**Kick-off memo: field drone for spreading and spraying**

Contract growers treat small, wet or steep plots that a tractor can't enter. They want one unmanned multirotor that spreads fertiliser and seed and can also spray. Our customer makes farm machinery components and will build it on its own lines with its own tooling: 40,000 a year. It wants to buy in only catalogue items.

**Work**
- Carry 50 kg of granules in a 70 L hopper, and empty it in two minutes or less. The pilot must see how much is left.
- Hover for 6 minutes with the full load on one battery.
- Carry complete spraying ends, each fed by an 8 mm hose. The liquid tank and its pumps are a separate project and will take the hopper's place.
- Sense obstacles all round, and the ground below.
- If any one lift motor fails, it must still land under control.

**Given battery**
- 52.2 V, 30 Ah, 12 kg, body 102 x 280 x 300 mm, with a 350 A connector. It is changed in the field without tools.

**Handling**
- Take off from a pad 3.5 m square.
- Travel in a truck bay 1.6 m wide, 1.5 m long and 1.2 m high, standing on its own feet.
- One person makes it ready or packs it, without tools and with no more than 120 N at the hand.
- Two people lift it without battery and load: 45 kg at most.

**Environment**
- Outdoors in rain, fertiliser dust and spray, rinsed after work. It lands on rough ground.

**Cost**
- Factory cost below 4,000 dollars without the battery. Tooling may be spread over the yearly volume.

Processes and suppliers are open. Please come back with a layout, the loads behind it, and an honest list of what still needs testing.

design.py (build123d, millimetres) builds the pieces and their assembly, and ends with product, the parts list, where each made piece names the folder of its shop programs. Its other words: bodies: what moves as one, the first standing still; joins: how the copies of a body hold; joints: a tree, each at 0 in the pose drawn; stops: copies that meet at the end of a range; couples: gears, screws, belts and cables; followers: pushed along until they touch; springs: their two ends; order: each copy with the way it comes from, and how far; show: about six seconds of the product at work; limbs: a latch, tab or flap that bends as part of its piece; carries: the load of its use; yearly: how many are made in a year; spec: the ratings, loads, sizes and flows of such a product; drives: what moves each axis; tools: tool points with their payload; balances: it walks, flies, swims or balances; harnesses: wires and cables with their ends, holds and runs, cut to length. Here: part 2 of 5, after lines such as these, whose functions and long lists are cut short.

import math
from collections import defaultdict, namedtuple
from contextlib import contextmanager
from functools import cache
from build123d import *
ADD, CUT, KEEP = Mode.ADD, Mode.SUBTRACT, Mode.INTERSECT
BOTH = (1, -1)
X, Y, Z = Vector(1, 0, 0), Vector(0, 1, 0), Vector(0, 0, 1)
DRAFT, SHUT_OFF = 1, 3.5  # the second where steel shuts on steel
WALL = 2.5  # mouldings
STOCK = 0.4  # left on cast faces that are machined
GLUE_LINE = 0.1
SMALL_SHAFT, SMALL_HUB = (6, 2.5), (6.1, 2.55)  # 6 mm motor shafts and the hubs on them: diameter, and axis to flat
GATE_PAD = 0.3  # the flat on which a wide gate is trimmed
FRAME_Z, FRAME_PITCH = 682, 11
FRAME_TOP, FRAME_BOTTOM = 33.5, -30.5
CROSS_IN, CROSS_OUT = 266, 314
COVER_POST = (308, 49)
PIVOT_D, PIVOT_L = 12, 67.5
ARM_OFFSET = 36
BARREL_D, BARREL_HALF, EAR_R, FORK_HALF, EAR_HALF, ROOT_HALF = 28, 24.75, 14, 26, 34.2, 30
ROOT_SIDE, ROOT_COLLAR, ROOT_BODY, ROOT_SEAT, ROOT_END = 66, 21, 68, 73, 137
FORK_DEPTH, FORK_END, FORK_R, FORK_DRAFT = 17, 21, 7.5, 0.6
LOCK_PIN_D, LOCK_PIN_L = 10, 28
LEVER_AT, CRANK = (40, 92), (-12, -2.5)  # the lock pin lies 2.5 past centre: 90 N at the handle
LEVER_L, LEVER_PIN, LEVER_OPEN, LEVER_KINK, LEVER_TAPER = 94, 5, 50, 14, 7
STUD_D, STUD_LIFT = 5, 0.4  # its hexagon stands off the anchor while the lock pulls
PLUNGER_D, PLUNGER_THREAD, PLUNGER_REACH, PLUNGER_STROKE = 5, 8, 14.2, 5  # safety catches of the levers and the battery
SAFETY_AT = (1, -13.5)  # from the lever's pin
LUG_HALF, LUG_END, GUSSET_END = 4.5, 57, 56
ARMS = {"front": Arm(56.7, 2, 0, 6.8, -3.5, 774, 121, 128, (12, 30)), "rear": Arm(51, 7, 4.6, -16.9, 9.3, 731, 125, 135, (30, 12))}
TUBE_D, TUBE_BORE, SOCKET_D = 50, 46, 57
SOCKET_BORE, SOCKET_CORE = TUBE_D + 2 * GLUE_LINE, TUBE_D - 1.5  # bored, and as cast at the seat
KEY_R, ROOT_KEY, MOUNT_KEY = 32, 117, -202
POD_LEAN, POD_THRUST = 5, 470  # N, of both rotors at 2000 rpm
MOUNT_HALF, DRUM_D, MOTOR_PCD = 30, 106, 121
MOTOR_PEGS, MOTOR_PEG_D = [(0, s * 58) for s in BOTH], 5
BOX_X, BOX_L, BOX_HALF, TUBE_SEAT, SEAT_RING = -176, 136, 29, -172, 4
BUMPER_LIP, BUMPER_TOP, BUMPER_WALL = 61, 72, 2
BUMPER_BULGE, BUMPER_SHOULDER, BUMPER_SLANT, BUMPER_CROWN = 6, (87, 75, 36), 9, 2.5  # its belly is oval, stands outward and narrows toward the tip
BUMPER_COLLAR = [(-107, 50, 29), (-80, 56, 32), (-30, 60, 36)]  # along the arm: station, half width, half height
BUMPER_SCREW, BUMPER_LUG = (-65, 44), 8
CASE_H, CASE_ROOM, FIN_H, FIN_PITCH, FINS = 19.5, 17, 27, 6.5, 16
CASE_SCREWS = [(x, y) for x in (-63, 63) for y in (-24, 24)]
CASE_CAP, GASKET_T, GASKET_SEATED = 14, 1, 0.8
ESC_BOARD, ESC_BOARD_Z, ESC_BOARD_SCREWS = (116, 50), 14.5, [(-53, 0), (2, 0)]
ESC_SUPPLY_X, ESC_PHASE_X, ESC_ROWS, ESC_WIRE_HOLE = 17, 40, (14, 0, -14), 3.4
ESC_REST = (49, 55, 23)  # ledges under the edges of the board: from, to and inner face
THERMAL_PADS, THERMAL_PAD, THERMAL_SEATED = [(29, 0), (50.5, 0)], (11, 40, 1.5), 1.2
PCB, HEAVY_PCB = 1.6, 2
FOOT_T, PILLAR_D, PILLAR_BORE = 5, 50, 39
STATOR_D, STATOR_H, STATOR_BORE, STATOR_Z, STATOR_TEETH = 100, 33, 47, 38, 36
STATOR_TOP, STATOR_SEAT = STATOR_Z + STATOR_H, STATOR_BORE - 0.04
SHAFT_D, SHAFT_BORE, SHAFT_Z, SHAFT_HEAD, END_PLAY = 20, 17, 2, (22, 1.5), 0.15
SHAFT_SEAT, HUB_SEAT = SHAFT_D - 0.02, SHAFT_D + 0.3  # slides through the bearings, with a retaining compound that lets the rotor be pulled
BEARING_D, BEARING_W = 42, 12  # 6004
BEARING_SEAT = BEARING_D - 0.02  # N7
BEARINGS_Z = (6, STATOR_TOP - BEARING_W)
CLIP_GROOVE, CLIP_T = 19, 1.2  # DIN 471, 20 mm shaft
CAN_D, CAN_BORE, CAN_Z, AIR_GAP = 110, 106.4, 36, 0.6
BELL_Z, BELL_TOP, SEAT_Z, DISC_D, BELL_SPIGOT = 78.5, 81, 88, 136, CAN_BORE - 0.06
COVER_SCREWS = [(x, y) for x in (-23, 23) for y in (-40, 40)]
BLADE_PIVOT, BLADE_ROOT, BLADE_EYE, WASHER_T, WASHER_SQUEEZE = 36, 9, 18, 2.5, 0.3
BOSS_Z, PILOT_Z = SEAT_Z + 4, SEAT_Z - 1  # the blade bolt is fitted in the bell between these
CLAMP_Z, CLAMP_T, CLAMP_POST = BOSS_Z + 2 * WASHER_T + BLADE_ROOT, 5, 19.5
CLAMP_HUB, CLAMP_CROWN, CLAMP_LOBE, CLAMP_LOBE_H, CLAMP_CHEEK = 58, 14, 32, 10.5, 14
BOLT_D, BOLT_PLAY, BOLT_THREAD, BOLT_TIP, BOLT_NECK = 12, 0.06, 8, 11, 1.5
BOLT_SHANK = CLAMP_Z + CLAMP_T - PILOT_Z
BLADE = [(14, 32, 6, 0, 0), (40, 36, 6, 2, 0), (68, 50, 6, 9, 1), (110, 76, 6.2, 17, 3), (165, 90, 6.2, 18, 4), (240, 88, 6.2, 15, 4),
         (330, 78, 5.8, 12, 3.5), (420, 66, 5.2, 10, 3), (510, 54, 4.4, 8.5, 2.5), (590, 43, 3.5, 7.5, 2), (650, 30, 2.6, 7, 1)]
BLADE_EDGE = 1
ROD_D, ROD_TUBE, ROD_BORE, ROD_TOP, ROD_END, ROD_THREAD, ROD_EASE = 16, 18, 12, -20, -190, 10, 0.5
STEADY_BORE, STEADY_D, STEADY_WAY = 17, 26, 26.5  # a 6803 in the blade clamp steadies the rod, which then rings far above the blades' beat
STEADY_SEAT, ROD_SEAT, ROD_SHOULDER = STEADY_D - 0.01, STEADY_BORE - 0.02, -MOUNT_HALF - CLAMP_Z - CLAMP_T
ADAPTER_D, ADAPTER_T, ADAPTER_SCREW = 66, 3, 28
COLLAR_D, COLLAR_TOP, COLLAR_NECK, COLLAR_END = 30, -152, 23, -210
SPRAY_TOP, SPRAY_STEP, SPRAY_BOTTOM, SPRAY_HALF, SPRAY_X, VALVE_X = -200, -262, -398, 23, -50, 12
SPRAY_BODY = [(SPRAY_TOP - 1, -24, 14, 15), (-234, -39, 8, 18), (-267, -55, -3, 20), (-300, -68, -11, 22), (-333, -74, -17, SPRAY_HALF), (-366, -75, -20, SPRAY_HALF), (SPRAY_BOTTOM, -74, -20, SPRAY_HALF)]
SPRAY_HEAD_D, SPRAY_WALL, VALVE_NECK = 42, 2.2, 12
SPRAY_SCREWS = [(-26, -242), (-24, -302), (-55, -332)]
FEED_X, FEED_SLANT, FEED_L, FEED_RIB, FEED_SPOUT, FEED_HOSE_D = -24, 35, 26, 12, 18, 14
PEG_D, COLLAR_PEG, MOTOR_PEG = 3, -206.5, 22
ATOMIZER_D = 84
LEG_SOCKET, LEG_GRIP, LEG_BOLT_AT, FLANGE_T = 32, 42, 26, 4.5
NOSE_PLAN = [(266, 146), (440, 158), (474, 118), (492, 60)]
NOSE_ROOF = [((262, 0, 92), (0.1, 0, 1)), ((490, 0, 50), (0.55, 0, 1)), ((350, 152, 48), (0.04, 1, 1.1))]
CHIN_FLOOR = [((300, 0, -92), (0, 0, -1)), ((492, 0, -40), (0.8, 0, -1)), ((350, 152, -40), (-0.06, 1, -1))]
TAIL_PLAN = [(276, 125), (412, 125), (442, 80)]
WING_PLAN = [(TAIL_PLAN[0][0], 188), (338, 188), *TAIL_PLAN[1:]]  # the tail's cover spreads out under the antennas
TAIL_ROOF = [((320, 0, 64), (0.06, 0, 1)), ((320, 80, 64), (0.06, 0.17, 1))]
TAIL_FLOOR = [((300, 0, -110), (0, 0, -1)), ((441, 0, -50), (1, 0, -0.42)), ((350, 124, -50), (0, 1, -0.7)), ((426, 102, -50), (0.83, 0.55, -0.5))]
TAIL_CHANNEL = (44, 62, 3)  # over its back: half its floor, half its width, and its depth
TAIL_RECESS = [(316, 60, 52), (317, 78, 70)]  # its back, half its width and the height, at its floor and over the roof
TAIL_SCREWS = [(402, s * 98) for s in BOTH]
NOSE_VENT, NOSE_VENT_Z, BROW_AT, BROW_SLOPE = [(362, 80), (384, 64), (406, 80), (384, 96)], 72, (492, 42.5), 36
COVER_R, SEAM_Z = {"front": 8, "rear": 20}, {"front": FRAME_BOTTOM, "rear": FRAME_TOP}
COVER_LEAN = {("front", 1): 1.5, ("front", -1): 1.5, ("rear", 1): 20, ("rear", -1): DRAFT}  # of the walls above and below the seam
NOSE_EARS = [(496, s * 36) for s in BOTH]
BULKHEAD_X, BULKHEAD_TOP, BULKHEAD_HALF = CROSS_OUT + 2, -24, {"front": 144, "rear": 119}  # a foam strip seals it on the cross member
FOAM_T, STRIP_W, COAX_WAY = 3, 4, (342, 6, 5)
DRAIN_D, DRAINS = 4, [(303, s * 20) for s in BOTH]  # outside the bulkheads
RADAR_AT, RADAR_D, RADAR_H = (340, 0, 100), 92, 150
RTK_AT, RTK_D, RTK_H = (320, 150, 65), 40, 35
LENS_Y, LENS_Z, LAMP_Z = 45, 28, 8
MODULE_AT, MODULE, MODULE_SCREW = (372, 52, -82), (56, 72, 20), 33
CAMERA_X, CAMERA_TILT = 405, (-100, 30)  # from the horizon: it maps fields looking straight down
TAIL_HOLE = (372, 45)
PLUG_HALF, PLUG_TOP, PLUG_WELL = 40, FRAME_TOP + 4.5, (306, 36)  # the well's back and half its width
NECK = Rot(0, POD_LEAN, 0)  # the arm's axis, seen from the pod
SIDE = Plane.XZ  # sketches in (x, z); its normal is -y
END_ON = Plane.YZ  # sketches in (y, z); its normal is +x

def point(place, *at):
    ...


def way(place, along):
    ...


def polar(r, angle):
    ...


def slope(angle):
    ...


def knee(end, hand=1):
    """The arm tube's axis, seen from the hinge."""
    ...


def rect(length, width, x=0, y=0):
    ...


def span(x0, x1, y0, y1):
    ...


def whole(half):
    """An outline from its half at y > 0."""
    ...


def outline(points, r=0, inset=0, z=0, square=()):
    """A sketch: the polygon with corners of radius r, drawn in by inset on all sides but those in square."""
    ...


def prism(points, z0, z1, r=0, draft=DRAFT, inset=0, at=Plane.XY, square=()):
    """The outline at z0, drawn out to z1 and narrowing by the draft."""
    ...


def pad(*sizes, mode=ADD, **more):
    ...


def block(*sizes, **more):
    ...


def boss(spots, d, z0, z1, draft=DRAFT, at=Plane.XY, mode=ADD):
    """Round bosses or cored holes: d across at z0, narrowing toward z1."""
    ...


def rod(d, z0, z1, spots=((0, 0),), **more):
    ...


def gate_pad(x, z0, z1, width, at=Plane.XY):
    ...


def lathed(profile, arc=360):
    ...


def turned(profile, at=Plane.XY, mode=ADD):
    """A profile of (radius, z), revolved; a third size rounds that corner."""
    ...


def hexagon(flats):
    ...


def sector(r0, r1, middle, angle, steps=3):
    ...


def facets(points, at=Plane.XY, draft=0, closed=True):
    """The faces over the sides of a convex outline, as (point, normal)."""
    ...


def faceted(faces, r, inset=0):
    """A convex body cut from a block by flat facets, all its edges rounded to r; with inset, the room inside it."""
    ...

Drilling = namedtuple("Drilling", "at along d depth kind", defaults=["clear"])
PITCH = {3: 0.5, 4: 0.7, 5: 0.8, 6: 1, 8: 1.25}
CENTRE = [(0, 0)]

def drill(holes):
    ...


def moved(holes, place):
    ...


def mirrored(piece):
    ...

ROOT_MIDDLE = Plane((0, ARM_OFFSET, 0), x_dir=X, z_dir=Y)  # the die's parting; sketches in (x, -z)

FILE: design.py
@cache
def root_casting(end):
    """A collar with the fork, and a box with the lever's lug that runs into the tube's socket."""
    socket = knee(end) * END_ON.location
    along = Rot(0, -ARMS[end].rise, 0) * END_ON.location

    def section(half, side):
        return whole([(-EAR_R, half - (ARM_OFFSET + EAR_R) * slope(DRAFT)), (ARM_OFFSET, half), (side - 8, min(half, ROOT_HALF) - 0.5), (side, min(half, ROOT_HALF) - 8)])

    with BuildPart() as box:
        block(section(ROOT_HALF - 1, ROOT_SIDE), -15, ROOT_BODY, at=along)
        block([(-15, FORK_DEPTH - 1), (ROOT_BODY - 1, FORK_DEPTH - 1), (ROOT_BODY, ARM_OFFSET), (ROOT_BODY - 1, ROOT_SIDE), (-15, ROOT_SIDE)], -40, 40, at=Rot(0, -ARMS[end].rise, 0), mode=KEEP)
        split(bisect_by=END_ON.offset(4))
    with BuildPart() as gussets:  # they lead the ears' pull into the box's top and bottom
        for s in BOTH:
            lean = -s * slope(ARMS[end].rise)
            near, far = EAR_HALF - 0.5, ROOT_HALF - 0.5 + GUSSET_END * lean
            pad([(EAR_R, s * FORK_HALF), (GUSSET_END, s * (far - 7)), (GUSSET_END, s * far), (EAR_R, s * near)], 0, -EAR_R - ARM_OFFSET, at=ROOT_MIDDLE)
        block([(8, 4.6 - EAR_R), (GUSSET_END, FORK_DEPTH), (GUSSET_END, ARM_OFFSET), (8, ARM_OFFSET)], -60, 60, mode=KEEP)
    with BuildPart() as lug:
        (x, y), foot = LEVER_AT, ROOT_SIDE - 3
        pad(span(0, ROOT_BODY, -LUG_HALF - 0.2, LUG_HALF + 0.2), foot - ARM_OFFSET, y + 6 - ARM_OFFSET, at=ROOT_MIDDLE)
        block([(6, foot), (LUG_END, foot), (x + 14, y - 7), (x + 5, y + 5.5), (x - 5.3, y + 5.5), (x - 5.6, y - 10)], -10, 10, mode=KEEP)
    with BuildPart() as part:
        with BuildSketch():
            Circle(EAR_R)
            Polygon((0, 0), polar(EAR_R, -30), (ROOT_COLLAR - 0.6, 7), (ROOT_COLLAR, ARM_OFFSET), (ROOT_COLLAR - 0.6, ROOT_SIDE + 1), (0, ROOT_SIDE + 1), align=None)
        extrude(amount=EAR_HALF, both=True)
        block(section(EAR_HALF, ROOT_SIDE + 1), -EAR_R, ROOT_COLLAR, at=END_ON, mode=KEEP)
        add([box.part, gussets.part, lug.part])
        turned([(0, 52), (SOCKET_D / 2 - 9, 52), (SOCKET_D / 2, ROOT_BODY + 2), (SOCKET_D / 2, ROOT_END - 9), (SOCKET_D / 2 + 1.5, ROOT_END - 7), (SOCKET_D / 2 + 1.5, ROOT_END), (0, ROOT_END)], socket)
        for s in BOTH:
            boss([(ROOT_KEY, 0)], 17, s * (KEY_R - 7), s * KEY_R, 22, knee(end) * SIDE.location)
            split(bisect_by=Plane(point(socket, 0, 0, ROOT_END - 0.1), z_dir=way(socket, Z) + Y * s * slope(DRAFT)), keep=Keep.BOTTOM)
        block(rect(13, 3.4, 0, SOCKET_D / 2 - 0.5), ROOT_END - 1, ROOT_END + GATE_PAD, at=Pos(0, ARM_OFFSET, 0) * along)
        pad(span(-30, FORK_END - STOCK, STOCK - FORK_HALF, FORK_HALF - STOCK), -EAR_R - 1 - ARM_OFFSET, FORK_DEPTH - STOCK - ARM_OFFSET, r=FORK_R, draft=FORK_DRAFT, at=ROOT_MIDDLE, mode=CUT)
        pad(rect(42, 51, ARM_OFFSET + 5), -10, ROOT_BODY - 5, r=9, at=along, mode=CUT)
        tilt = -9 * slope(ARMS[end].rise)  # the collar is cored out where the ears meet it
        pad(span(FORK_DEPTH + 2.6, ARM_OFFSET - 3, -26.2, 26.2), -10, 45, r=2, at=along, mode=CUT)
        pad([(y, z + tilt / 2) for y, z in whole([(FORK_DEPTH + 2.2, 27.8), (ARM_OFFSET + 5, 27.8), (ROOT_SIDE - 9, 24.6)])], -12, 11 - abs(tilt), r=2, at=along, mode=CUT)
        boss(CENTRE, SOCKET_CORE, ROOT_SEAT, ROOT_END, -0.5, socket, CUT)
        boss(CENTRE, TUBE_BORE - 2, ROOT_SEAT, ROOT_BODY - 5, DRAFT, socket, CUT)
    return part.part


def root_holes(end):
    lug = [Drilling((0, 0, LUG_HALF + 0.5), -Z, LEVER_PIN, 2 * LUG_HALF + 1, "ream"), Drilling((*SAFETY_AT, LUG_HALF + 0.5), -Z, PLUNGER_D + 0.4, 2 * LUG_HALF + 1)]
    return ([Drilling((0, 0, EAR_HALF), -Z, PIVOT_D, 2 * EAR_HALF, "ream")] + moved(lug, Pos(*LEVER_AT))
            + moved([Drilling((ROOT_KEY, s * KEY_R, 0), -Y * s, 5, 8, "nut") for s in BOTH], knee(end)))


@cache
def arm_root(end):
    with BuildPart() as part:
        add(root_casting(end))
        block(span(-30, FORK_END, -FORK_HALF, FORK_HALF), EAR_R + 1, -FORK_DEPTH, r=FORK_R, at=SIDE, mode=CUT)  # the fork's cheeks
        rod(SOCKET_BORE, ROOT_SEAT, ROOT_END + 1, at=knee(end) * END_ON.location, mode=CUT)
        drill(root_holes(end))
    return part.part


def make_front_right_arm_root():
    return arm_root("front")


def make_front_left_arm_root():
    return mirrored(arm_root("front"))


def make_rear_left_arm_root():
    return arm_root("rear")


def make_rear_right_arm_root():
    return mirrored(arm_root("rear"))


def arm_tube(end):
    """Roll-wrapped carbon tube, sawn from stock lengths and drilled; x = 0 on the root's stop face."""
    length = ARMS[end].length
    with BuildPart() as part:
        turned(span(TUBE_BORE / 2, TUBE_D / 2, ROOT_SEAT, length + TUBE_SEAT), END_ON)
        for x, at in ((ROOT_KEY, SIDE), (length + MOUNT_KEY, Plane.XY)):
            rod(5.3, -TUBE_D, TUBE_D, [(x, 0)], at=at, mode=CUT)
    return part.part


def make_front_arm_tube():
    return arm_tube("front")


def make_rear_arm_tube():
    return arm_tube("rear")


PIVOT_PIN = [(0, -PIVOT_L), (PIVOT_D / 2 - 0.5, -PIVOT_L), (PIVOT_D / 2 - 0.02, 0.5 - PIVOT_L), (PIVOT_D / 2 - 0.02, 0), (8.5, 0), (8.5, 2.5), (8, 3), (0, 3)]
PIVOT_PIN_HOLES = [Drilling((0, 0, -PIVOT_L), Z, 5, 11, "tap")]


def make_pivot_pin():
    with BuildPart() as part:
        turned(PIVOT_PIN)
        drill(PIVOT_PIN_HOLES)
    return part.part


LOCK_PIN = [(0, -LOCK_PIN_L / 2), *[(LOCK_PIN_D / 2 - c, s * (LOCK_PIN_L / 2 - 0.5 + c)) for s, c in ((-1, 0.5), (-1, 0), (1, 0), (1, 0.5))], (0, LOCK_PIN_L / 2)]
LOCK_PIN_HOLES = [Drilling((LOCK_PIN_D / 2, 0, 0), -X, STUD_D, LOCK_PIN_D, "nut")]


def make_lock_pin():
    with BuildPart() as part:
        turned(LOCK_PIN)
        drill(LOCK_PIN_HOLES)
    return part.part


LEVER_HALF = LOCK_PIN_L / 2 + 0.3
CLAW_X = CRANK[0] - LOCK_PIN_D / 2
LEVER_HOLES = [Drilling((0, 0, LEVER_HALF), -Z, LEVER_PIN + 0.1, 2 * LEVER_HALF, "ream"), Drilling((*SAFETY_AT, LEVER_HALF), -Z, PLUNGER_THREAD, 2 * LEVER_HALF, "nut")]


@cache
def claw_slot():
    """The lock pin's way into the claws; it ends round."""
    floor, back = CRANK[1] - LOCK_PIN_D / 2 - 0.2, CLAW_X + LOCK_PIN_D + 0.4
    with BuildPart() as part:
        block([(CLAW_X + 0.09, floor), (back, floor), (back + 0.4, 14), (CLAW_X - 0.29, 14)], -LEVER_HALF, LEVER_HALF, r=LOCK_PIN_D / 2)
        block([(CRANK[0], 0), (back, 0), (back + 4, 8), (CRANK[0], 8)], -LEVER_HALF, LEVER_HALF)
    return part.part


def handle_plan(start, half, rise):
    """The lever seen from outside; its handle narrows, and follows an arm that droops."""
    tip = LEVER_L + 2
    line = [(start, 0, half), (LEVER_KINK, 0, half), (tip, (tip - LEVER_KINK) * slope(rise), half - LEVER_TAPER)]
    return [(x, z - h) for x, z, h in line] + [(x, z + h) for x, z, h in reversed(line)]


@cache
def lever_skin(rise):
    foot = ROOT_SIDE - LEVER_AT[1]
    with BuildPart() as part:
        for depth in (1 - foot, -8):
            pad(handle_plan(-30, LEVER_HALF, rise), 0, depth, at=SIDE)
        block([(-27, 0), (-25, -9), (-15.5, -20.5), (15, -20.5), (18, foot), (23, foot), (34, -13), (LEVER_L - 6, -5), (LEVER_L, 0), (LEVER_L - 2, 7), (-25, 7)], -50, 50, mode=KEEP)
        add(claw_slot(), mode=CUT)
    return part.part


@cache
def lever_casting(rise):
    """A channel, open toward the arm. A claw on each cheek draws the lock pin in as the lever shuts."""
    gap, slot = LEVER_HALF - 4, LUG_HALF + 0.4
    with BuildPart() as part:
        add(lever_skin(rise))
        pad(handle_plan(9, gap, rise), -3.5, 27, draft=-DRAFT, at=SIDE, mode=CUT)
        pad(span(-29, 11, -slot, slot), -7.5, 27, draft=-0.6, at=SIDE, mode=CUT)
    return part.part


def drilled_lever(rise):
    with BuildPart() as part:
        add(lever_casting(rise))
        drill(LEVER_HOLES)
    return part.part


def make_lock_lever():
    return drilled_lever(0)


def make_rear_left_lock_lever():
    return drilled_lever(ARMS["rear"].rise)


def make_rear_right_lock_lever():
    return drilled_lever(-ARMS["rear"].rise)


# ---------------------------------------------------------------- pod

MOTOR_SCREWS = [polar(MOTOR_PCD / 2, 45 + 90 * k) for k in range(4)]
ESC_POST = GASKET_SEATED + ESC_BOARD_Z - PCB


def case_place(side):
    """The rim of a speed controller's case, on one side of the mount's box."""
    return NECK * Pos(BOX_X, side * BOX_HALF, 0) * Rot(-90 * side, 0, 0)


@cache
def mount_casting():
    """A drum between the two motors, a neck, and a box that takes the tube and both speed controllers."""
    axis = NECK * END_ON.location
    room, over = BOX_HALF - 3, MOUNT_HALF + 6
    with BuildPart() as part:
        for s in BOTH:
            boss(CENTRE, DRUM_D, 0, s * over, at=NECK)
            for x, y in MOTOR_SCREWS:
                pad(span(x - 6.5, x + 6.5, s * (MOUNT_HALF - 7.4), s * over), 0, y + math.copysign(6, y), at=SIDE)
            for x, y in MOTOR_PEGS:
                pad(span(x - 6.5, x + 6.5, s * (MOUNT_HALF - 4.6), s * over), 0, y + math.copysign(5, y), at=SIDE)
        block(rect(200, 200), -MOUNT_HALF, MOUNT_HALF, mode=KEEP)
        for s in BOTH:
            boss(MOTOR_PEGS, MOTOR_PEG_D, s * MOUNT_HALF, s * (MOUNT_HALF + 3.5), POD_LEAN + 3)  # they locate the motors
            pad(rect(BOX_L + 1, 2 * BOX_HALF + 1), -BOX_HALF, 0, r=4, at=case_place(s))
            pad(rect(9, 2 * BUMPER_SCREW[1] + 9, BUMPER_SCREW[0]), 0, s * 2.5, r=4, at=SIDE)
            boss([(BUMPER_SCREW[0], k * BUMPER_SCREW[1]) for k in BOTH], 7.6, 0, s * BUMPER_LUG, at=SIDE)
            boss([(MOUNT_KEY, 0)], 14, s * (KEY_R - 5), s * KEY_R, 15, NECK)
        rod(TUBE_D, BOX_X + BOX_L / 2 - 1, -40, at=axis)
        gate_pad(DRUM_D / 2, -5, 5, 7, NECK)
        for s in BOTH:
            boss(CENTRE, DRUM_D - 7, 0, s * over, -DRAFT, NECK, CUT)
            near, far, notch = TUBE_SEAT - BOX_X, BOX_L / 2 - 3, 5.6
            pad(whole([(near + 3, room), (far - notch, room), (far - notch, room - notch), (far, room - notch)]), 0, -BOX_HALF, r=2, at=case_place(s), mode=CUT)
            for k in BOTH:
                pad(span(notch - far, near - 1, k * 19.5, k * room), 0, -8.5, r=2, draft=3, at=case_place(s), mode=CUT)
            boss(ESC_BOARD_SCREWS, 6, ESC_POST, 0, -1.5, case_place(s))
            for k in BOTH:
                pad(span(*ESC_REST[:2], k * ESC_REST[2], k * (room - 0.1)), ESC_POST, -BOX_HALF, draft=-0.7, at=case_place(s))
        rod(TUBE_D - 1, TUBE_SEAT, TUBE_SEAT + SEAT_RING - 1.5, at=axis)
        for s in BOTH:
            add(prism(span(TUBE_SEAT, TUBE_SEAT + SEAT_RING, -30, 30), 0, s * 30, draft=1.5, at=NECK * SIDE.location) & axis * lathed(span(0, TUBE_D / 2 - 0.5, -200, 0)))
        boss(CENTRE, SOCKET_CORE, TUBE_SEAT, BOX_X - BOX_L / 2 - 1, -0.5, axis, CUT)
        boss(CENTRE, TUBE_BORE + 0.4, TUBE_SEAT, TUBE_SEAT + 10, at=axis, mode=CUT)
        boss(CENTRE, TUBE_BORE - 1, BOX_X + BOX_L / 2 - 12, -35, 0.6, axis, CUT)
    return part.part


MOUNT_HOLES = [h for s in BOTH for h in (
    [Drilling((x, y, s * MOUNT_HALF), -Z * s, 5, 7, "nut") for x, y in MOTOR_SCREWS]
    + moved([Drilling((x, y, 0), -Z, 3, 6.5, "tap") for x, y in CASE_SCREWS] + [Drilling((x, y, ESC_POST), -Z, 3, 7.5, "tap") for x, y in ESC_BOARD_SCREWS], case_place(s))
    + moved([Drilling((MOUNT_KEY, 0, s * KEY_R), -Z * s, 5, 8, "nut")], NECK)
    + [Drilling((BUMPER_SCREW[0], BUMPER_LUG, s * BUMPER_SCREW[1]), -Y, 3, 2 * BUMPER_LUG, "nut")])]


def make_motor_mount():
    with BuildPart() as part:
        add(mount_casting())
        rod(SOCKET_BORE, TUBE_SEAT, BOX_X - BOX_L / 2 - 1, at=NECK * END_ON.location, mode=CUT)
        drill(MOUNT_HOLES)
    return part.part


BUMPER_SCREWS = [(BUMPER_SCREW[0], s * BUMPER_SCREW[1]) for s in BOTH]


def bumper_body(inset):
    """The half at y > 0: an oval barrel, and the collar in which it runs into the speed controllers' box."""
    long, wide, high = BUMPER_SHOULDER

    def half_oval(a, b):
        points = [(a * x, b * y) for x, y in (polar(1, angle) for angle in range(-15, 196, 15))]
        return Wire([Edge.make_spline(points, parameters=list(range(len(points)))), Edge.make_line(points[-1], points[0])])

    def oval(s, crown=0):
        return Pos(BUMPER_BULGE, 0, s * (high - inset / 4)) * Rot(0, s * BUMPER_SLANT, 0) * half_oval(long - inset, wide + crown - inset)

    def lip(s):
        return Pos(0, 0, s * (BUMPER_TOP + inset / 4)) * half_oval(r := BUMPER_LIP - 1.2 * inset, r)

    def collar(x, half, tall):
        return NECK * END_ON.location * outline(whole([(-30, tall + 0.6), (half, tall - 1)]), 18, inset, x - inset)

    with BuildPart() as part:
        add([Solid.make_loft([oval(-1), oval(0, BUMPER_CROWN), oval(1)]), *(Solid.make_loft([oval(s), lip(s)], ruled=True) for s in BOTH)])
        loft([collar(*row) for row in BUMPER_COLLAR])
        split(bisect_by=SIDE.offset(inset / 2), keep=Keep.BOTTOM)
    return part.part


@cache
def bumper_skin():
    with BuildPart() as part:
        add(bumper_body(0))
        pad(rect(300, 2 * BUMPER_TOP - 0.1), 0, -100, draft=2.5, at=SIDE, mode=KEEP)
        pad(span(BUMPER_COLLAR[0][0] + 0.1, 150, -150, 150), 0, -100, at=NECK * SIDE.location, mode=KEEP)
        boss(BUMPER_SCREWS, 7.4, -BUMPER_LUG - WALL, -80, -DRAFT, SIDE, CUT)
    return part.part


@cache
def bumper_room():
    with BuildPart() as part:
        add(bumper_body(BUMPER_WALL))
        boss(BUMPER_SCREWS, 10.4, -BUMPER_LUG, -80, -DRAFT, SIDE, CUT)
        add(prism(span(0, DRUM_D / 2 + 8, -0.5, 0.5), -20, -80, draft=-0.5, at=SIDE) - lathed(span(0, DRUM_D / 2 + 0.3, -5, 5)), mode=CUT)  # a web that leans on the drum
        boss(BUMPER_SCREWS, 3.6, -BUMPER_LUG, -BUMPER_LUG - WALL, at=SIDE)
    return part.part


@cache
def make_pod_bumper():
    with BuildPart() as part:
        add(bumper_skin())
        add(bumper_room(), mode=CUT)
    return part.part


def make_pod_bumper_back():
    return mirrored(make_pod_bumper())


def case_room():
    far, room, notch = BOX_L / 2 - 2.5, BOX_HALF - 2.5, 6.5
    return whole([(-far, room - notch), (notch - far, room - notch), (notch - far, room), (far - notch, room), (far - notch, room - notch), (far, room - notch)])


def make_controller_case():
    with BuildPart() as part:
        pad(rect(BOX_L, 2 * BOX_HALF), 0, CASE_H, r=4)
        pad(cap := rect(CASE_CAP - 2, 2 * BOX_HALF - 20, (CASE_CAP - BOX_L) / 2), CASE_H, FIN_H, r=3, draft=3)  # the plain end toward the hinge
        pad(case_room(), 0, CASE_ROOM, r=2, draft=1.5, mode=CUT)
        pad(cap, CASE_ROOM, FIN_H - 2.5, r=3.5, draft=4, inset=2.4, mode=CUT)
        with Locations((CASE_CAP / 2 - 1, 0)), GridLocations(FIN_PITCH, 0, FINS, 1):
            pad(rect(2.2, 2 * BOX_HALF - 2), CASE_H, FIN_H, draft=2)
        for at in THERMAL_PADS:
            pad(rect(*THERMAL_PAD[:2], *at), CASE_ROOM, ESC_BOARD_Z + THERMAL_SEATED, r=2, draft=5)
        boss(CASE_SCREWS, 4, 0, CASE_H, mode=CUT)
    return part.part


def make_controller_gasket():
    with BuildPart() as part:
        block(rect(BOX_L, 2 * BOX_HALF), 0, GASKET_T, r=4)
        block(case_room(), 0, GASKET_T, r=2, mode=CUT)
        rod(3.2, 0, GASKET_T, CASE_SCREWS, mode=CUT)
    return part.part


def bare_board(points, screws, thick=PCB, holes=()):
    with BuildPart() as part:
        block(points, 0, thick)
        rod(3.2, 0, thick, screws, mode=CUT)
        for d, spots in holes:
            rod(d, 0, thick, spots, mode=CUT)
    return part.part


def make_speed_controller_board():
    return bare_board(rect(*ESC_BOARD), ESC_BOARD_SCREWS, PCB, [(ESC_WIRE_HOLE, [(ESC_SUPPLY_X, s * 7.5) for s in BOTH] + [(ESC_PHASE_X, y) for y in ESC_ROWS])])


# ---------------------------------------------------------------- motor and rotor

BASE_HOLES = [Drilling((0, s * ADAPTER_SCREW, 0), Z, 3, FOOT_T, "nut") for s in BOTH]
LOWER_SEAT = BEARINGS_Z[0] + BEARING_W


@cache
def base_casting():
    with BuildPart() as part:
        boss(CENTRE, DRUM_D - 1, 0, FOOT_T)
        gate_pad(DRUM_D / 2 - 0.5, 0, FOOT_T - 0.5, 6)
        with PolarLocations(0, 4, 45):
            pad(span(20, MOTOR_PCD / 2 + 6, -6, 6), 0, FOOT_T, r=5, draft=3)
        for x, y in MOTOR_PEGS:
            pad(rect(11, 15, x, y - math.copysign(2, y)), 0, FOOT_T - 1, r=4, draft=3)
        boss(MOTOR_PEGS, MOTOR_PEG_D + 0.3, 0, FOOT_T, -2, mode=CUT)
        with PolarLocations(0, 4):  # air and the phase leads pass here
            pad(sector(36, 48, 0, 62), FOOT_T, 0, r=3, draft=3, mode=CUT)
        boss(CENTRE, PILLAR_D + 1, FOOT_T, STATOR_Z + STOCK, 0.6)
        boss(CENTRE, STATOR_BORE + 1.4, STATOR_Z, STATOR_TOP, 0.6)
        with PolarLocations(0, 4, 45):
            pad(span(23, 52, -1.7, 1.7), FOOT_T, 12, draft=2)
        boss(CENTRE, BEARING_D - 2 * STOCK, 0, LOWER_SEAT - STOCK, mode=CUT)
        boss(CENTRE, BEARING_D - 2 * STOCK, STATOR_TOP, BEARINGS_Z[1] + STOCK, mode=CUT)
        boss(CENTRE, PILLAR_BORE + 0.6, LOWER_SEAT - 1, BEARINGS_Z[1] + 1, mode=CUT)
        boss(MOTOR_SCREWS, 5.8, FOOT_T, 0, 2, mode=CUT)
    return part.part


def make_motor_base():
    with BuildPart() as part:
        add(base_casting())
        turned(span(STATOR_SEAT / 2, 28, STATOR_Z, STATOR_TOP), mode=CUT)
        rod(BEARING_SEAT, 0, LOWER_SEAT, mode=CUT)
        rod(BEARING_SEAT, BEARINGS_Z[1], STATOR_TOP, mode=CUT)
        boss(CENTRE, BEARING_D + 1, 0, 0.5, 45, mode=CUT)
        boss(CENTRE, BEARING_D + 1, STATOR_TOP, STATOR_TOP - 0.5, 45, mode=CUT)
        drill(BASE_HOLES)
    return part.part


GROOVE_W, GROOVE_TOP = CLIP_T + 0.1, BEARINGS_Z[0] - END_PLAY
SHAFT_TOP, SHAFT_RELIEF = SEAT_Z + SHAFT_HEAD[1], HUB_SEAT - 0.3
HUB_BORE, HUB_STEP = HUB_SEAT - 0.06, STATOR_TOP + 1  # pressed on


def make_motor_shaft():
    """Its head takes the bell's pull, and the circlip passes it to the far bearing."""
    with BuildPart() as part:
        rod(SHAFT_SEAT, SHAFT_Z, HUB_STEP)
        turned([(0, HUB_STEP), (SHAFT_SEAT / 2, HUB_STEP), (HUB_SEAT / 2, HUB_STEP + 1), (HUB_SEAT / 2, SEAT_Z), (0, SEAT_Z)])
        rod(SHAFT_HEAD[0], SEAT_Z, SHAFT_TOP)
        foot, *_, head = part.edges().filter_by(GeomType.CIRCLE).sort_by(Axis.Z)
        chamfer([foot, head], 0.4)
        rod(SHAFT_BORE, SHAFT_Z, SHAFT_TOP, mode=CUT)
        turned(span(CLIP_GROOVE / 2, SHAFT_D, GROOVE_TOP - GROOVE_W, GROOVE_TOP), mode=CUT)
        turned(span(SHAFT_RELIEF / 2, SHAFT_D, SEAT_Z - GROOVE_W, SEAT_Z), mode=CUT)
    return part.part


BLADE_PIVOTS = [(s * BLADE_PIVOT, 0) for s in BOTH]
CLAMP_POSTS = [(0, s * CLAMP_POST) for s in BOTH]
CLAMP_PLAN = whole([(-BLADE_PIVOT - 15, 13), (-8, CLAMP_POST + 6), (8, CLAMP_POST + 6), (BLADE_PIVOT + 15, 13)])
BELL_HOLES = ([Drilling((x, y, PILOT_Z), -Z, BOLT_THREAD, PILOT_Z - BELL_Z + 1.5, "nut") for x, y in BLADE_PIVOTS]
              + [Drilling((x, y, SEAT_Z), -Z, 4, SEAT_Z - BELL_Z, "nut") for x, y in CLAMP_POSTS]
              + [Drilling((x, y, BELL_TOP), -Z, 3, BELL_TOP - BELL_Z + 1.5, "nut") for x, y in COVER_SCREWS])


@cache
def bell_casting():
    """The rotor's end plate; the raised bar on it is the lower jaw of the blade clamp."""
    with BuildPart() as part:
        boss(CENTRE, DISC_D, BELL_Z, BELL_TOP)
        gate_pad(DISC_D / 2 - 0.25, BELL_Z, BELL_TOP, 14)
        boss(CENTRE, CAN_BORE + 2 * STOCK, BELL_Z, BELL_Z - 5, 2)
        boss(CENTRE, CAN_BORE - 5, BELL_Z - 5, BELL_Z, 3, mode=CUT)
        boss(CENTRE, 28, BELL_Z, STATOR_TOP, 6)
        boss(BLADE_PIVOTS, 15, BELL_Z, BELL_Z - 1.5, 5)
        boss(COVER_SCREWS, 7, BELL_Z, BELL_Z - 1.5, 5)
        pad(CLAMP_PLAN, BELL_TOP, SEAT_Z, r=11, draft=2)
        boss(BLADE_PIVOTS, 23, SEAT_Z, BOSS_Z, 3)
        with Locations(*BLADE_PIVOTS):
            turned([(7.5, BELL_Z), (11, BELL_Z), (10.4, BELL_TOP + 0.5), (7.8, BELL_TOP + 0.5)], mode=CUT)
        for s in BOTH:
            pad(rect(9, 28, s * 19.5), SEAT_Z, BELL_TOP, r=3, draft=3, mode=CUT)
            pad(sector(30, 47, 90 * s, 40), BELL_TOP, BELL_Z, r=3, draft=3, mode=CUT)
        boss(CENTRE, HUB_BORE - 2 * STOCK, SEAT_Z, STATOR_TOP, mode=CUT)
        boss(BLADE_PIVOTS, 6, SEAT_Z, BELL_Z - 2, 1.5, mode=CUT)
        boss(BLADE_PIVOTS, BOLT_D - 2 * STOCK, BOSS_Z, PILOT_Z + STOCK, 3, mode=CUT)
        boss(MOTOR_SCREWS, 9.6, BELL_TOP, BELL_Z, 3, mode=CUT)  # the motor screws go in through these
    return part.part


def make_motor_bell():
    with BuildPart() as part:
        add(bell_casting())
        rod(HUB_BORE, STATOR_TOP, SEAT_Z, mode=CUT)
        rod(BOLT_D, PILOT_Z, BOSS_Z, BLADE_PIVOTS, mode=CUT)
        turned(span(BELL_SPIGOT / 2, CAN_D / 2, BELL_Z - 6, BELL_Z), mode=CUT)
        drill(BELL_HOLES)
    return part.part


COVER_Z, COVER_TOP = 85, 87


def make_cooling_cover():
    """Its vanes draw air through the windings and throw it out."""
    with BuildPart() as part:
        boss(CENTRE, DISC_D, COVER_Z, COVER_TOP, 3)
        gate_pad(DISC_D / 2, COVER_Z, COVER_Z + 1.3, 4.4, Rot(0, 0, 90))
        with PolarLocations(0, 16, 11.25):
            pad(span(52, DISC_D / 2 - 0.6, -0.8, 0.8), COVER_Z, BELL_TOP)
        boss(COVER_SCREWS, 7, COVER_Z, BELL_TOP)
        pad(CLAMP_PLAN, COVER_TOP, COVER_Z, r=11, inset=-0.3, mode=CUT)
        boss(COVER_SCREWS, 3.6, COVER_TOP, BELL_TOP, mode=CUT)
    return part.part


@cache
def clamp_casting():
    """A domed hub that stands on the bell with two cheeks, and two lobes in which the blade bolts are sunk, so that each is in double shear."""
    seat, top, r = CLAMP_Z + CLAMP_T, CLAMP_Z + CLAMP_CROWN, CLAMP_LOBE / 2
    with BuildPart() as hub:
        boss(CENTRE, CLAMP_HUB, CLAMP_Z, top, 6)
        fillet(hub.faces().sort_by(Axis.Z)[-1].edges(), 5)
    with BuildPart() as lobes:
        pad(rect(2 * (BLADE_PIVOT + r), CLAMP_LOBE + 1), CLAMP_Z, CLAMP_Z + CLAMP_LOBE_H, r=r, draft=6)
        fillet(lobes.faces().sort_by(Axis.Z)[-1].edges(), 3.5)
    with BuildPart() as cheeks:
        boss(CENTRE, CLAMP_HUB, CLAMP_Z, SEAT_Z, 1.5)
        pad(rect(2 * CLAMP_CHEEK, 2 * CLAMP_HUB), CLAMP_Z, SEAT_Z, draft=1.5, mode=KEEP)
    with BuildPart() as room:  # cored out from below
        boss(CENTRE, CLAMP_HUB - 5.5, SEAT_Z, CLAMP_Z, 2)
        boss(CENTRE, CLAMP_HUB - 9, CLAMP_Z, top - 3, 6)
        boss(BLADE_PIVOTS, 26, CLAMP_Z, top, -3, mode=CUT)
        boss(CENTRE, STEADY_D + 5, CLAMP_Z, top, -3, mode=CUT)
        for s in BOTH:
            pad(span(-5.5, 5.5, s * (CLAMP_POST - 4.8), s * CLAMP_HUB), SEAT_Z, top, r=3, draft=-1.5, mode=CUT)
    with BuildPart() as part:
        add([hub.part, lobes.part, cheeks.part])
        gate_pad(CLAMP_HUB / 2, CLAMP_Z, CLAMP_Z + 1.4, 12, Rot(0, 0, 90))
        add(room.part, mode=CUT)
        boss(CENTRE, STEADY_D - 2 * STOCK, CLAMP_Z, top - WALL, 2, mode=CUT)
        for spots, d, foot, head in ((BLADE_PIVOTS, BOLT_D - STOCK, CLAMP_Z, BOLT_HEAD[0] + 1), (CLAMP_POSTS, 5.2, SEAT_Z, 7.6)):
            boss(spots, d, seat, foot, mode=CUT)
            boss(spots, head, seat, top, -2, mode=CUT)
    return part.part


@cache
def make_blade_clamp():
    with BuildPart() as part:
        add(clamp_casting())
        rod(BOLT_D, CLAMP_Z, CLAMP_Z + CLAMP_T, BLADE_PIVOTS, mode=CUT)
    return part.part


def make_bored_blade_clamp():
    """The same casting, bored through for the bearing that steadies an atomizer's rod."""
    with BuildPart() as part:
        add(make_blade_clamp())
        rod(STEADY_SEAT, CLAMP_Z, CLAMP_Z + CLAMP_T, mode=CUT)
        rod(STEADY_WAY, CLAMP_Z + CLAMP_T, CLAMP_Z + CLAMP_CROWN, mode=CUT)
    return part.part


BOLT_HEAD, BOLT_KEY = (19, 5), (6, 3.5)


def bolt_profile(thread=BOLT_THREAD):
    """The shank is fitted in clamp and bell, and is tightened onto its shoulder; the thread only holds it down."""
    tip, (head, high), shank = -BOLT_SHANK - BOLT_TIP, BOLT_HEAD, (BOLT_D - BOLT_PLAY) / 2
    return [(0, tip), (thread / 2, tip), (thread / 2, -BOLT_SHANK), (shank - 0.3, -BOLT_SHANK), (shank, 0.5 - BOLT_SHANK), (shank, 0), (head / 2, 0), (head / 2, high - 1), (head / 2 - 1, high), (0, high)]


def make_blade_bolt():
    with BuildPart() as part:
        turned(bolt_profile())
        block(hexagon(BOLT_KEY[0]), BOLT_HEAD[1], BOLT_HEAD[1] - BOLT_KEY[1], mode=CUT)
    return part.part


def blade_line(row, face):
    """Points from the leading edge (+y) back: along the back (1), the camber line (0) or the face (-1)."""
    station, chord, thick, angle, camber = row
    points = []
    for t in (0, 0.04, 0.14, 0.32, 0.55, 0.8, 1):
        half = BLADE_EDGE / 2 + (thick - BLADE_EDGE) * 1.3 * math.sqrt(t) * (1 - t)
        lift = (0.45 - t) * chord * math.sin(math.radians(angle)) + 4 * camber * t * (1 - t)
        points.append(Vector(station, (0.45 - t) * chord * math.cos(math.radians(angle)), lift + face * half))
    return points

@cache
def make_ccw_blade():
    sections = []
    for row in BLADE:
        back, face = blade_line(row, 1), blade_line(row, -1)
        curves = [Edge.make_spline(line, parameters=list(range(len(line)))) for line in (back, face)]
        sections.append(Face(Wire([curves[0], Edge.make_line(back[-1], face[-1]), curves[1], Edge.make_line(face[0], back[0])])))
    with BuildPart() as part:
        loft(sections)
        turned(whole([(0, BLADE_ROOT / 2), (BLADE_EYE - 0.6, BLADE_ROOT / 2), (BLADE_EYE, 1)]))
        for s in BOTH:
            pad(span(0, 22, 0.5 - BLADE_EYE, BLADE_EYE - 0.5), 0, s * 3.1, draft=8)
        for s in BOTH:  # cored round the washer's seat
            with PolarLocations(0, 6):
                pad(sector(9.8, 15.9, 0, 49), s * BLADE_ROOT / 2, s * 1.8, r=1, draft=3, mode=CUT)
        boss(CENTRE, BOLT_D + 0.25, BLADE_ROOT / 2, -BLADE_ROOT / 2, 0.5, mode=CUT)
    return part.part


def make_cw_blade():
    return mirrored(make_ccw_blade())


# ---------------------------------------------------------------- atomizer

@cache
def adapter_casting():
    with BuildPart() as part:
        pad(rect(26, ADAPTER_D), 0, ADAPTER_T, r=10, draft=3)
        boss(CENTRE, ROD_D + 7, ADAPTER_T, ROD_THREAD, 2)
        boss(CENTRE, BEARING_SEAT + 3, 0, ADAPTER_T, 3)
        boss(CENTRE, BEARING_SEAT - 0.15, 0, -1.5, 2)  # centres the rod in the hollow shaft
        boss(CENTRE, BEARING_D - 6, -1.5, 0, 5, mode=CUT)
        boss(CENTRE, ROD_D - 2, ROD_THREAD, 0, 2, mode=CUT)
        boss([(0, s * ADAPTER_SCREW) for s in BOTH], 3.6, ADAPTER_T, 0, 2, mode=CUT)
    return part.part


ADAPTER_HOLES = [Drilling((0, 0, ROD_THREAD), -Z, ROD_D, ROD_THREAD, "nut")]
PITCH[ROD_D] = 1


def make_rod_adapter():
    with BuildPart() as part:
        add(adapter_casting())
        drill(ADAPTER_HOLES)
    return part.part


ROD_STEP = ROD_SHOULDER + CLAMP_T + 2
ROD_OUTSIDE = [(ROD_D, ROD_TOP), (ROD_D, ROD_STEP), (ROD_SEAT, ROD_STEP - 1), (ROD_SEAT, ROD_SHOULDER), (ROD_TUBE, ROD_SHOULDER)]


def make_spray_rod():
    """Stands still inside the lower motor's shaft; M16 x 1 at its top."""
    with BuildPart() as part:
        turned([(d / 2, z) for d, z in (*ROD_OUTSIDE, (ROD_TUBE, ROD_END), (ROD_BORE, ROD_END), (ROD_BORE, ROD_TOP))])
        chamfer(part.edges().filter_by(GeomType.CIRCLE).sort_by(SortBy.RADIUS)[:2], ROD_EASE)
    return part.part


COLLAR_BORE, COLLAR_GROOVE = ROD_TUBE + GLUE_LINE, 3
COLLAR_HOLES = [Drilling((0, s * COLLAR_D / 2, COLLAR_PEG), -Y * s, PEG_D, 4, "pilot") for s in BOTH]


def make_rod_collar():
    with BuildPart() as part:
        rod(COLLAR_D, COLLAR_END, COLLAR_TOP)
        chamfer(part.edges().filter_by(GeomType.CIRCLE).sort_by(Axis.Z)[-1], 3)
        turned(span(COLLAR_NECK / 2, COLLAR_D, SPRAY_TOP - COLLAR_GROOVE, SPRAY_TOP), mode=CUT)
        rod(COLLAR_BORE, COLLAR_END, COLLAR_TOP, mode=CUT)
        drill(COLLAR_HOLES)
    return part.part


SPRAY_MOTOR_D, SPRAY_MOTOR_H = 36, 44
SPRAY_MOTOR_Z = SPRAY_BOTTOM + 3
FEED_PLACE = Pos(FEED_X, 0, SPRAY_BOTTOM - 2) * Rot(0, FEED_SLANT, 0)


def spray_body(inset):
    """The half at y < 0: a round head over the valve, and a rounded body that slants down to the motor."""
    with BuildPart() as head:
        loft([Face(Wire.make_circle(SPRAY_HEAD_D / 2 - inset, Plane((x, 0, z), x_dir=Y, z_dir=Z))) for x, z in ((0, SPRAY_TOP - inset), (VALVE_X, SPRAY_STEP + inset))])
        pad(span(-100, 100, SPRAY_STEP + 0.05, SPRAY_TOP - 0.05), -1, 30, inset=inset, at=SIDE, mode=KEEP)
    with BuildPart() as body:
        loft([outline(span(x0, x1, -half, half), half - 0.5, inset, z) for z, x0, x1, half in SPRAY_BODY])
        pad(span(-100, 100, SPRAY_BOTTOM + 0.05, SPRAY_BODY[0][0] - 0.05), -1, 30, inset=inset, at=SIDE, mode=KEEP)
    with BuildPart() as part:
        for solid in (head.solid(), body.solid()):
            ends = [face for face in solid.faces() if abs(face.normal_at().Z) > 0.99]
            add(solid.fillet(3.2 - inset, [edge for face in ends for edge in face.edges() if (edge @ 0.5).Y < 0.99]))
        split(bisect_by=SIDE.offset(-0.3 * (inset > 0)))
    return part.part


@cache
def spray_skin(wells):
    with BuildPart() as part:
        add(spray_body(0))
        turned([(0, 5), (4, 6), (6, 8), (6, FEED_SPOUT - 0.4), (0, FEED_SPOUT)], FEED_PLACE)  # the spout holds the feed nozzle
        split(bisect_by=SIDE)
        if wells:
            boss(SPRAY_SCREWS, 6.4, WALL, SPRAY_HALF, -0.6, SIDE, CUT)
    return part.part


@cache
def spray_room(wells):
    """All that is hollow in a shell"""
    with BuildPart() as part:
        add(spray_body(SPRAY_WALL))
        for z in (10, 34):  # cradles of the motor
            pad(rect(32, 1.4, SPRAY_X, SPRAY_MOTOR_Z + z), 10, SPRAY_HALF, draft=-0.6, at=SIDE, mode=CUT)
        boss(SPRAY_SCREWS, 9.6 if wells else 5.4, 0, SPRAY_HALF, -0.6, SIDE, CUT)
        boss(SPRAY_SCREWS, 3.3 if wells else 2.3, 0, WALL if wells else 12, 0.5, SIDE)
        rod(SPRAY_MOTOR_D, SPRAY_MOTOR_Z, SPRAY_MOTOR_Z + SPRAY_MOTOR_H, [(SPRAY_X, 0)])
        for x, z, d in ((0, SPRAY_TOP, COLLAR_NECK), (SPRAY_X, SPRAY_BOTTOM, 14)):
            turned(whole([(0, 5), (d / 2, 4)]), Pos(x, 0, z))
        block(hexagon(VALVE_NECK), SPRAY_STEP - 1, SPRAY_STEP + 4, at=Pos(VALVE_X, 0, 0))
        turned([(0, -2), (3, -1), (3, FEED_RIB - 1.1), (4.1, FEED_RIB - 0.9), (4.1, FEED_RIB + 0.9), (3, FEED_RIB + 1.1), (3, FEED_SPOUT + 1), (0, FEED_SPOUT + 2)], FEED_PLACE)
        for spot, d in (((0, COLLAR_PEG), COLLAR_D), ((SPRAY_X, SPRAY_MOTOR_Z + MOTOR_PEG), SPRAY_MOTOR_D)):  # pegs against turning
            boss([spot], PEG_D, SPRAY_HALF, d / 2 - 3, 0.5, SIDE, CUT)
    return part.part


def spray_half(wells):
    with BuildPart() as part:
        add(spray_skin(wells))
        add(spray_room(wells), mode=CUT)
    return part.part


def make_atomizer_shell():
    return spray_half(True)


def make_atomizer_back_shell():
    return mirrored(spray_half(False))


def d_hole(d, flat, z0, z1, mode=CUT, draft=0):
    """A round with one flat, which carries the torque."""
    with BuildSketch(Plane.XY.offset(z0), mode=Mode.PRIVATE) as shape:
        Circle(d / 2)
        with Locations((flat + d / 2, 0)):
            Rectangle(d, d, mode=CUT)
    extrude(shape.sketch, amount=z1 - z0, taper=draft, mode=mode)


def make_atomizer_disc():
    """Ribs fling the liquid out, and the teeth at the rim break the drops again."""
    with BuildPart() as part:
        boss(CENTRE, ATOMIZER_D, 0, WALL)
        boss(CENTRE, 12, WALL, 8)
        with PolarLocations(0, 12):
            pad(span(12, 35, -0.7, 0.7), WALL, 5)
        with PolarLocations(0, 30):
            pad(span(38.5, 41, -2, 2), WALL, 9)
        d_hole(*SMALL_HUB, 0, 8)
    return part.part


# ---------------------------------------------------------------- covers

COVER_POSTS = [(COVER_POST[0], s * COVER_POST[1]) for s in BOTH]
SEATED_Z = FRAME_TOP + GASKET_SEATED


def seam(end, up):
    """The rim of an upper (up = 1) or a lower cover; the gasket lies between the two."""
    return Plane.XY.offset(SEAM_Z[end] + GASKET_SEATED * (up > 0))


def cover_body(end, up, inset=0):
    plan, faces = {("front", 1): (NOSE_PLAN, NOSE_ROOF), ("front", -1): (NOSE_PLAN, CHIN_FLOOR), ("rear", 1): (WING_PLAN, TAIL_ROOF), ("rear", -1): (TAIL_PLAN, TAIL_FLOOR)}[end, up]
    walls = facets(whole(plan), seam(end, up), COVER_LEAN[end, up] * up)
    body = faceted(walls + faces + [((x, -y, z), (a, -b, c)) for (x, y, z), (a, b, c) in faces if b] + [((0, 0, SEAM_Z[end] - 60 * up), (0, 0, -up))], COVER_R[end], inset)
    return body.split(seam(end, up), Keep.TOP if up > 0 else Keep.BOTTOM)


def tail_waist(up, inset):
    """Narrow in the middle: what it cuts away is the shallow channel between the tail's two ridges."""
    (floor, half, depth), back = TAIL_CHANNEL, TAIL_PLAN[-1][0]
    (x, _, z), (fall, _, _) = TAIL_ROOF[0]
    rim, lean = seam("rear", up).origin.Z, up * slope(COVER_LEAN["rear", up])
    crest, low = (rim + (z - rim - (back - x) * fall) / (1 - lean * fall), -20) if up > 0 else (90, -160)
    side = [(200, low), *((back - (h - rim) * lean, h) for h in (low, crest)), (200, max(z + (x - 200) * fall, crest))]
    rows = [(-depth, 250), (-depth, 2 * half - floor), (depth, floor)]
    return SIDE * Solid.make_loft([outline(side, COVER_R["rear"], sunk + inset, y).outer_wire() for sunk, y in whole(rows)], ruled=True)


def level(end, at):
    """A seat on a cover that is level when the aircraft stands."""
    return Pos(*at) * Rot(0, -FRAME_PITCH if end == "front" else FRAME_PITCH, 0)


def pedestal(end, at, d, inset):
    cone = Solid.make_cone(d / 2 + 3 - inset, d / 2 - inset, 45, Plane((at[0], at[1], at[2] - 30)))
    return cone.split(Plane(level(end, at)).offset(-inset), Keep.BOTTOM)


RTK_SPOTS = [(RTK_AT[0], s * RTK_AT[1], RTK_AT[2]) for s in BOTH]


def cut_wells(up, inset=0):
    """The wells of the screws that hold a cover on the cross member. Those from below are square, and run through the bulkhead."""
    for x, y in COVER_POSTS:
        if up > 0:
            boss([(x, y)], 11 + 2 * inset, FRAME_TOP + WALL - inset, 120, -DRAFT, mode=CUT)
        else:
            pad(rect(12, 11, x + 0.5, y), FRAME_BOTTOM - WALL + inset, -120, r=0 if inset else 1, draft=-DRAFT, inset=-inset, mode=CUT)


@cache
def cover_skin(end, up, inset=0):
    """The outside of a cover, or with inset the room in it, with the wells for its screws."""
    with BuildPart() as part:
        add(cover_body(end, up, inset))
        if end == "rear":
            add(tail_waist(up, inset), mode=KEEP)
            boss(TAIL_SCREWS, 8 + up + 2 * inset, SEATED_Z + WALL - inset if up > 0 else FRAME_TOP - 11 + inset, up * 120, -0.7, mode=CUT)  # the tray's posts are hollow from below
        if (end, up) == ("front", 1):
            add(pedestal(end, RADAR_AT, RADAR_D + 6, inset))
            for s in BOTH:  # a sunk diamond beside the radar, and a notch over each lens
                pad([(x, s * y) for x, y in NOSE_VENT], NOSE_VENT_Z - inset, 90, r=3, draft=-8, inset=-inset, mode=CUT)
                brow = Pos(BROW_AT[0], s * LENS_Y, BROW_AT[1]) * Rot(0, BROW_SLOPE, 0) * END_ON.location
                block([(0, 0), (30, 14), (-30, 14)], -60, 15, r=2, inset=-inset, at=brow, mode=CUT)
        if (end, up) == ("rear", 1):
            add([pedestal(end, at, RTK_D + 4, inset) for at in RTK_SPOTS])
            loft([outline(span(240, back, -half, half), 2, -inset, z - inset) for back, half, z in TAIL_RECESS], ruled=True, mode=CUT)
            pad(span(240, PLUG_WELL[0], -PLUG_WELL[1], PLUG_WELL[1]), FRAME_TOP - inset, 90, r=2, draft=-DRAFT, inset=-inset, mode=CUT)  # a well round the battery's plug, which drains forward
        cut_wells(up, inset)
    return part.part


def cover_shell(end, up):
    """The features that all four covers share: the wall and two seats on the cross member; the front pair also gets two ears that screw upper to lower. Bosses limit the gasket's squeeze."""
    seat, rim = FRAME_TOP if up > 0 else FRAME_BOTTOM, seam(end, up).origin.Z
    add(cover_skin(end, up))
    for x, y in NOSE_EARS * (end == "front"):
        pad(span(x - 9, x + 4, y - 4, y + 4), rim, rim + (9 if up > 0 else -WALL), r=3)
    add(cover_skin(end, up, WALL), mode=CUT)
    if (end, up) == ("front", 1):  # sits over the cross member
        pad(span(240, BULKHEAD_X, -200, 200), FRAME_BOTTOM, SEATED_Z, draft=0.6, mode=CUT)
    if up > 0:
        boss(COVER_POSTS, 11, SEATED_Z, FRAME_TOP)
    else:
        add(bulkhead(end))
        boss(DRAINS, DRAIN_D, FLOOR_Z[end] + WALL, FLOOR_Z[end], mode=CUT)
    boss(COVER_POSTS, 4.6, seat + up * WALL, seat, mode=CUT)


FLOOR_Z = {"front": CHIN_FLOOR[0][0][2], "rear": TAIL_FLOOR[0][0][2]}


def bulkhead(end):
    """Parts the board's sealed room from the frame's trough"""
    top, half = max(SEAM_Z[end], BULKHEAD_TOP), BULKHEAD_HALF[end]
    with BuildPart() as part:
        pad(span(BULKHEAD_X, BULKHEAD_X + 1.3, -half - 4.5, half + 4.5), top, -120, draft=-0.55)
        add([cover_body(end, -1, 1), prism(rect(900, 2 * half + 4.6), SEAM_Z[end], top + 1)], mode=KEEP)
        cut_wells(-1, 1)
        if top > BULKHEAD_TOP:
            pad(rect(900, 2 * half), BULKHEAD_TOP, top, draft=-0.55, mode=CUT)
    return part.part


def nose_wall(k, side, z, along=0.5):
    """A place on the nose's k-th wall, z pointing out of it and y up."""
    a, b = (Vector(x, side * y, FRAME_BOTTOM + GASKET_SEATED) for x, y in whole(NOSE_PLAN)[k:k + 2])
    out = Z.cross(b - a).normalized() * side
    lean = slope(COVER_LEAN["front", 1])
    return Plane(a + (b - a) * along + (Z - out * lean) * (z - a.Z), x_dir=Z.cross(out), z_dir=out + Z * lean).location


LAMP_PLACES = [nose_wall(1, s, LAMP_Z) for s in BOTH]
STEREO_PLACE = nose_wall(3, 1, LENS_Z)
STEREO_SCREW = 24
NOSE_HOLES = ([h for at in LAMP_PLACES for h in moved([Drilling((0, 0, 0), -Z, 12.2, 4), Drilling((0, 20, 0), -Z, 4.1, 4)], at)]
              + moved([Drilling((s * x, 0, 0), -Z, d, 4) for s in BOTH for x, d in ((LENS_Y, 16.5), (STEREO_SCREW, 3.4))], STEREO_PLACE))


@cache
def nose_moulding():
    with BuildPart() as part:
        cover_shell("front", 1)
        boss(NOSE_EARS, 2.3, FRAME_BOTTOM, FRAME_BOTTOM + 10, 0.5, mode=CUT)
        for s in BOTH:  # ways for the load cells' leads, which are bedded in silicone there
            pad(rect(30, 16, 262, s * 118), SEATED_Z, SEATED_Z + 4, draft=3, mode=CUT)
        boss([RADAR_AT[:2]], 17.6, RADAR_AT[2] - 8, RADAR_AT[2] + 5, mode=CUT)
    return part.part


def make_nose_cover():
    with BuildPart() as part:
        add(nose_moulding())
        drill(NOSE_HOLES)
    return part.part


CHIN_Z, TAIL_Z = FLOOR_Z.values()
MODULE_SCREWS = [(MODULE_AT[0] + k * MODULE_SCREW, s * MODULE_AT[1]) for s in BOTH for k in BOTH]


def make_chin_cover():
    with BuildPart() as part:
        cover_shell("front", -1)
        for s in BOTH:  # the leg brackets' flanges
            pad(span(240, BULKHEAD_X - 0.3, s * 123, s * 200), FRAME_BOTTOM, FRAME_BOTTOM - FLANGE_T - 6, mode=CUT)
        boss(NOSE_EARS, 7, FRAME_BOTTOM, FRAME_BOTTOM + GASKET_SEATED)
        boss(NOSE_EARS, 3.3, FRAME_BOTTOM + GASKET_SEATED, FRAME_BOTTOM - WALL, 0.5, mode=CUT)
        boss(MODULE_SCREWS, 7, CHIN_Z + 1, MODULE_AT[2])
        boss(MODULE_SCREWS, 2.3, MODULE_AT[2], CHIN_Z + 2, 0.5, mode=CUT)
        boss([(CAMERA_X, 0)], 12.4, CHIN_Z + WALL, CHIN_Z, mode=CUT)
    return part.part


def make_tail_cover():
    plan, (way_x, way_w, way_h) = whole(TAIL_PLAN), COAX_WAY
    with BuildPart() as walls:  # under the wings they stand on the tray's gasket
        pad(plan, SEATED_Z, 70, r=COVER_R["rear"], draft=-0.6, inset=0.6)
        pad(plan, SEATED_Z, 70, r=COVER_R["rear"], draft=0.6, inset=2.1, mode=CUT)
        add(cover_body("rear", 1, 1.2), mode=KEEP)
        pad(rect(way_w, 300, way_x), SEATED_Z, SEATED_Z + way_h, draft=5, mode=CUT)  # the antennas' leads are bedded in silicone here
    with BuildPart() as part:
        cover_shell("rear", 1)
        add([walls.part.split(SIDE.offset(s * TAIL_RECESS[1][1]), keep) for s, keep in zip(BOTH, (Keep.TOP, Keep.BOTTOM))])
        pad(span(240, CROSS_OUT, -PLUG_HALF - 0.3, PLUG_HALF + 0.3), FRAME_TOP, PLUG_TOP + GASKET_SEATED, mode=CUT)  # the well's walls stand on the plug's gasket
        boss([at[:2] for at in RTK_SPOTS], 13.4, RTK_AT[2] - 8, RTK_AT[2] + 5, mode=CUT)
        boss(TAIL_SCREWS, 3.3, SEATED_Z, SEATED_Z + WALL, mode=CUT)
        gate_pad(TAIL_PLAN[-1][0], SEATED_Z, SEATED_Z + 2.2, 4, Pos(0, TAIL_CHANNEL[1] + 4, 0))
    return part.part


def make_tail_tray():
    with BuildPart() as part:
        cover_shell("rear", -1)
        pad(span(200, BULKHEAD_X, -200, 200), FRAME_TOP, FRAME_BOTTOM, draft=0.55, mode=CUT)  # sits under the cross member
        boss(TAIL_SCREWS, 6.4, FRAME_TOP - 9, SEATED_Z)
        boss(TAIL_SCREWS, 2.3, SEATED_Z, FRAME_TOP - 8.5, 0.5, mode=CUT)
        boss([TAIL_HOLE], 12.4, TAIL_Z + WALL, TAIL_Z, mode=CUT)  # the spreader's socket
    return part.part


def rim_strip(end, inset, x0, x1):
    """A gasket along a cover's rim, from x0 to x1"""
    plan, r = whole(NOSE_PLAN if end == "front" else TAIL_PLAN), COVER_R[end]
    (floor, half, depth), back = TAIL_CHANNEL, TAIL_PLAN[-1][0]
    with BuildPart() as part:
        block(plan, 0, GASKET_T, r=r, inset=inset)
        block([(x - depth * (x == back), y) for x, y in plan], 0, GASKET_T, r=r, inset=inset + STRIP_W, mode=CUT)
        block(span(x0, x1, -200, 200), 0, GASKET_T, mode=KEEP)
        if end == "rear":
            block(whole([(back - depth - inset, floor), (back + depth - inset, 2 * half - floor)]), 0, GASKET_T, mode=CUT)
            block(span(x0, CROSS_OUT, -PLUG_HALF, PLUG_HALF), 0, GASKET_T, mode=CUT)
    return part.part


def make_tail_gasket():
    return rim_strip("rear", 0.1, CROSS_IN, 500)


def make_nose_gasket():
    return rim_strip("front", 0.1, BULKHEAD_X + 1.5, 500)


def make_nose_roof_gasket():
    return rim_strip("front", 1, CROSS_IN, CROSS_OUT - 0.8)


def foam_strip(end):
    """Sticks to the cross member's face, round its windows"""
    half = BULKHEAD_HALF[end]
    with BuildPart() as part:
        block(span(-half - 6, half + 6, FRAME_BOTTOM, FRAME_TOP), 0, FOAM_T, r=1)
        block(span(-half, half, BULKHEAD_TOP, 50), 0, FOAM_T, r=2, mode=CUT)
    return part.part


def make_nose_foam_strip():
    return foam_strip("front")


def make_tail_foam_strip():
    return foam_strip("rear")
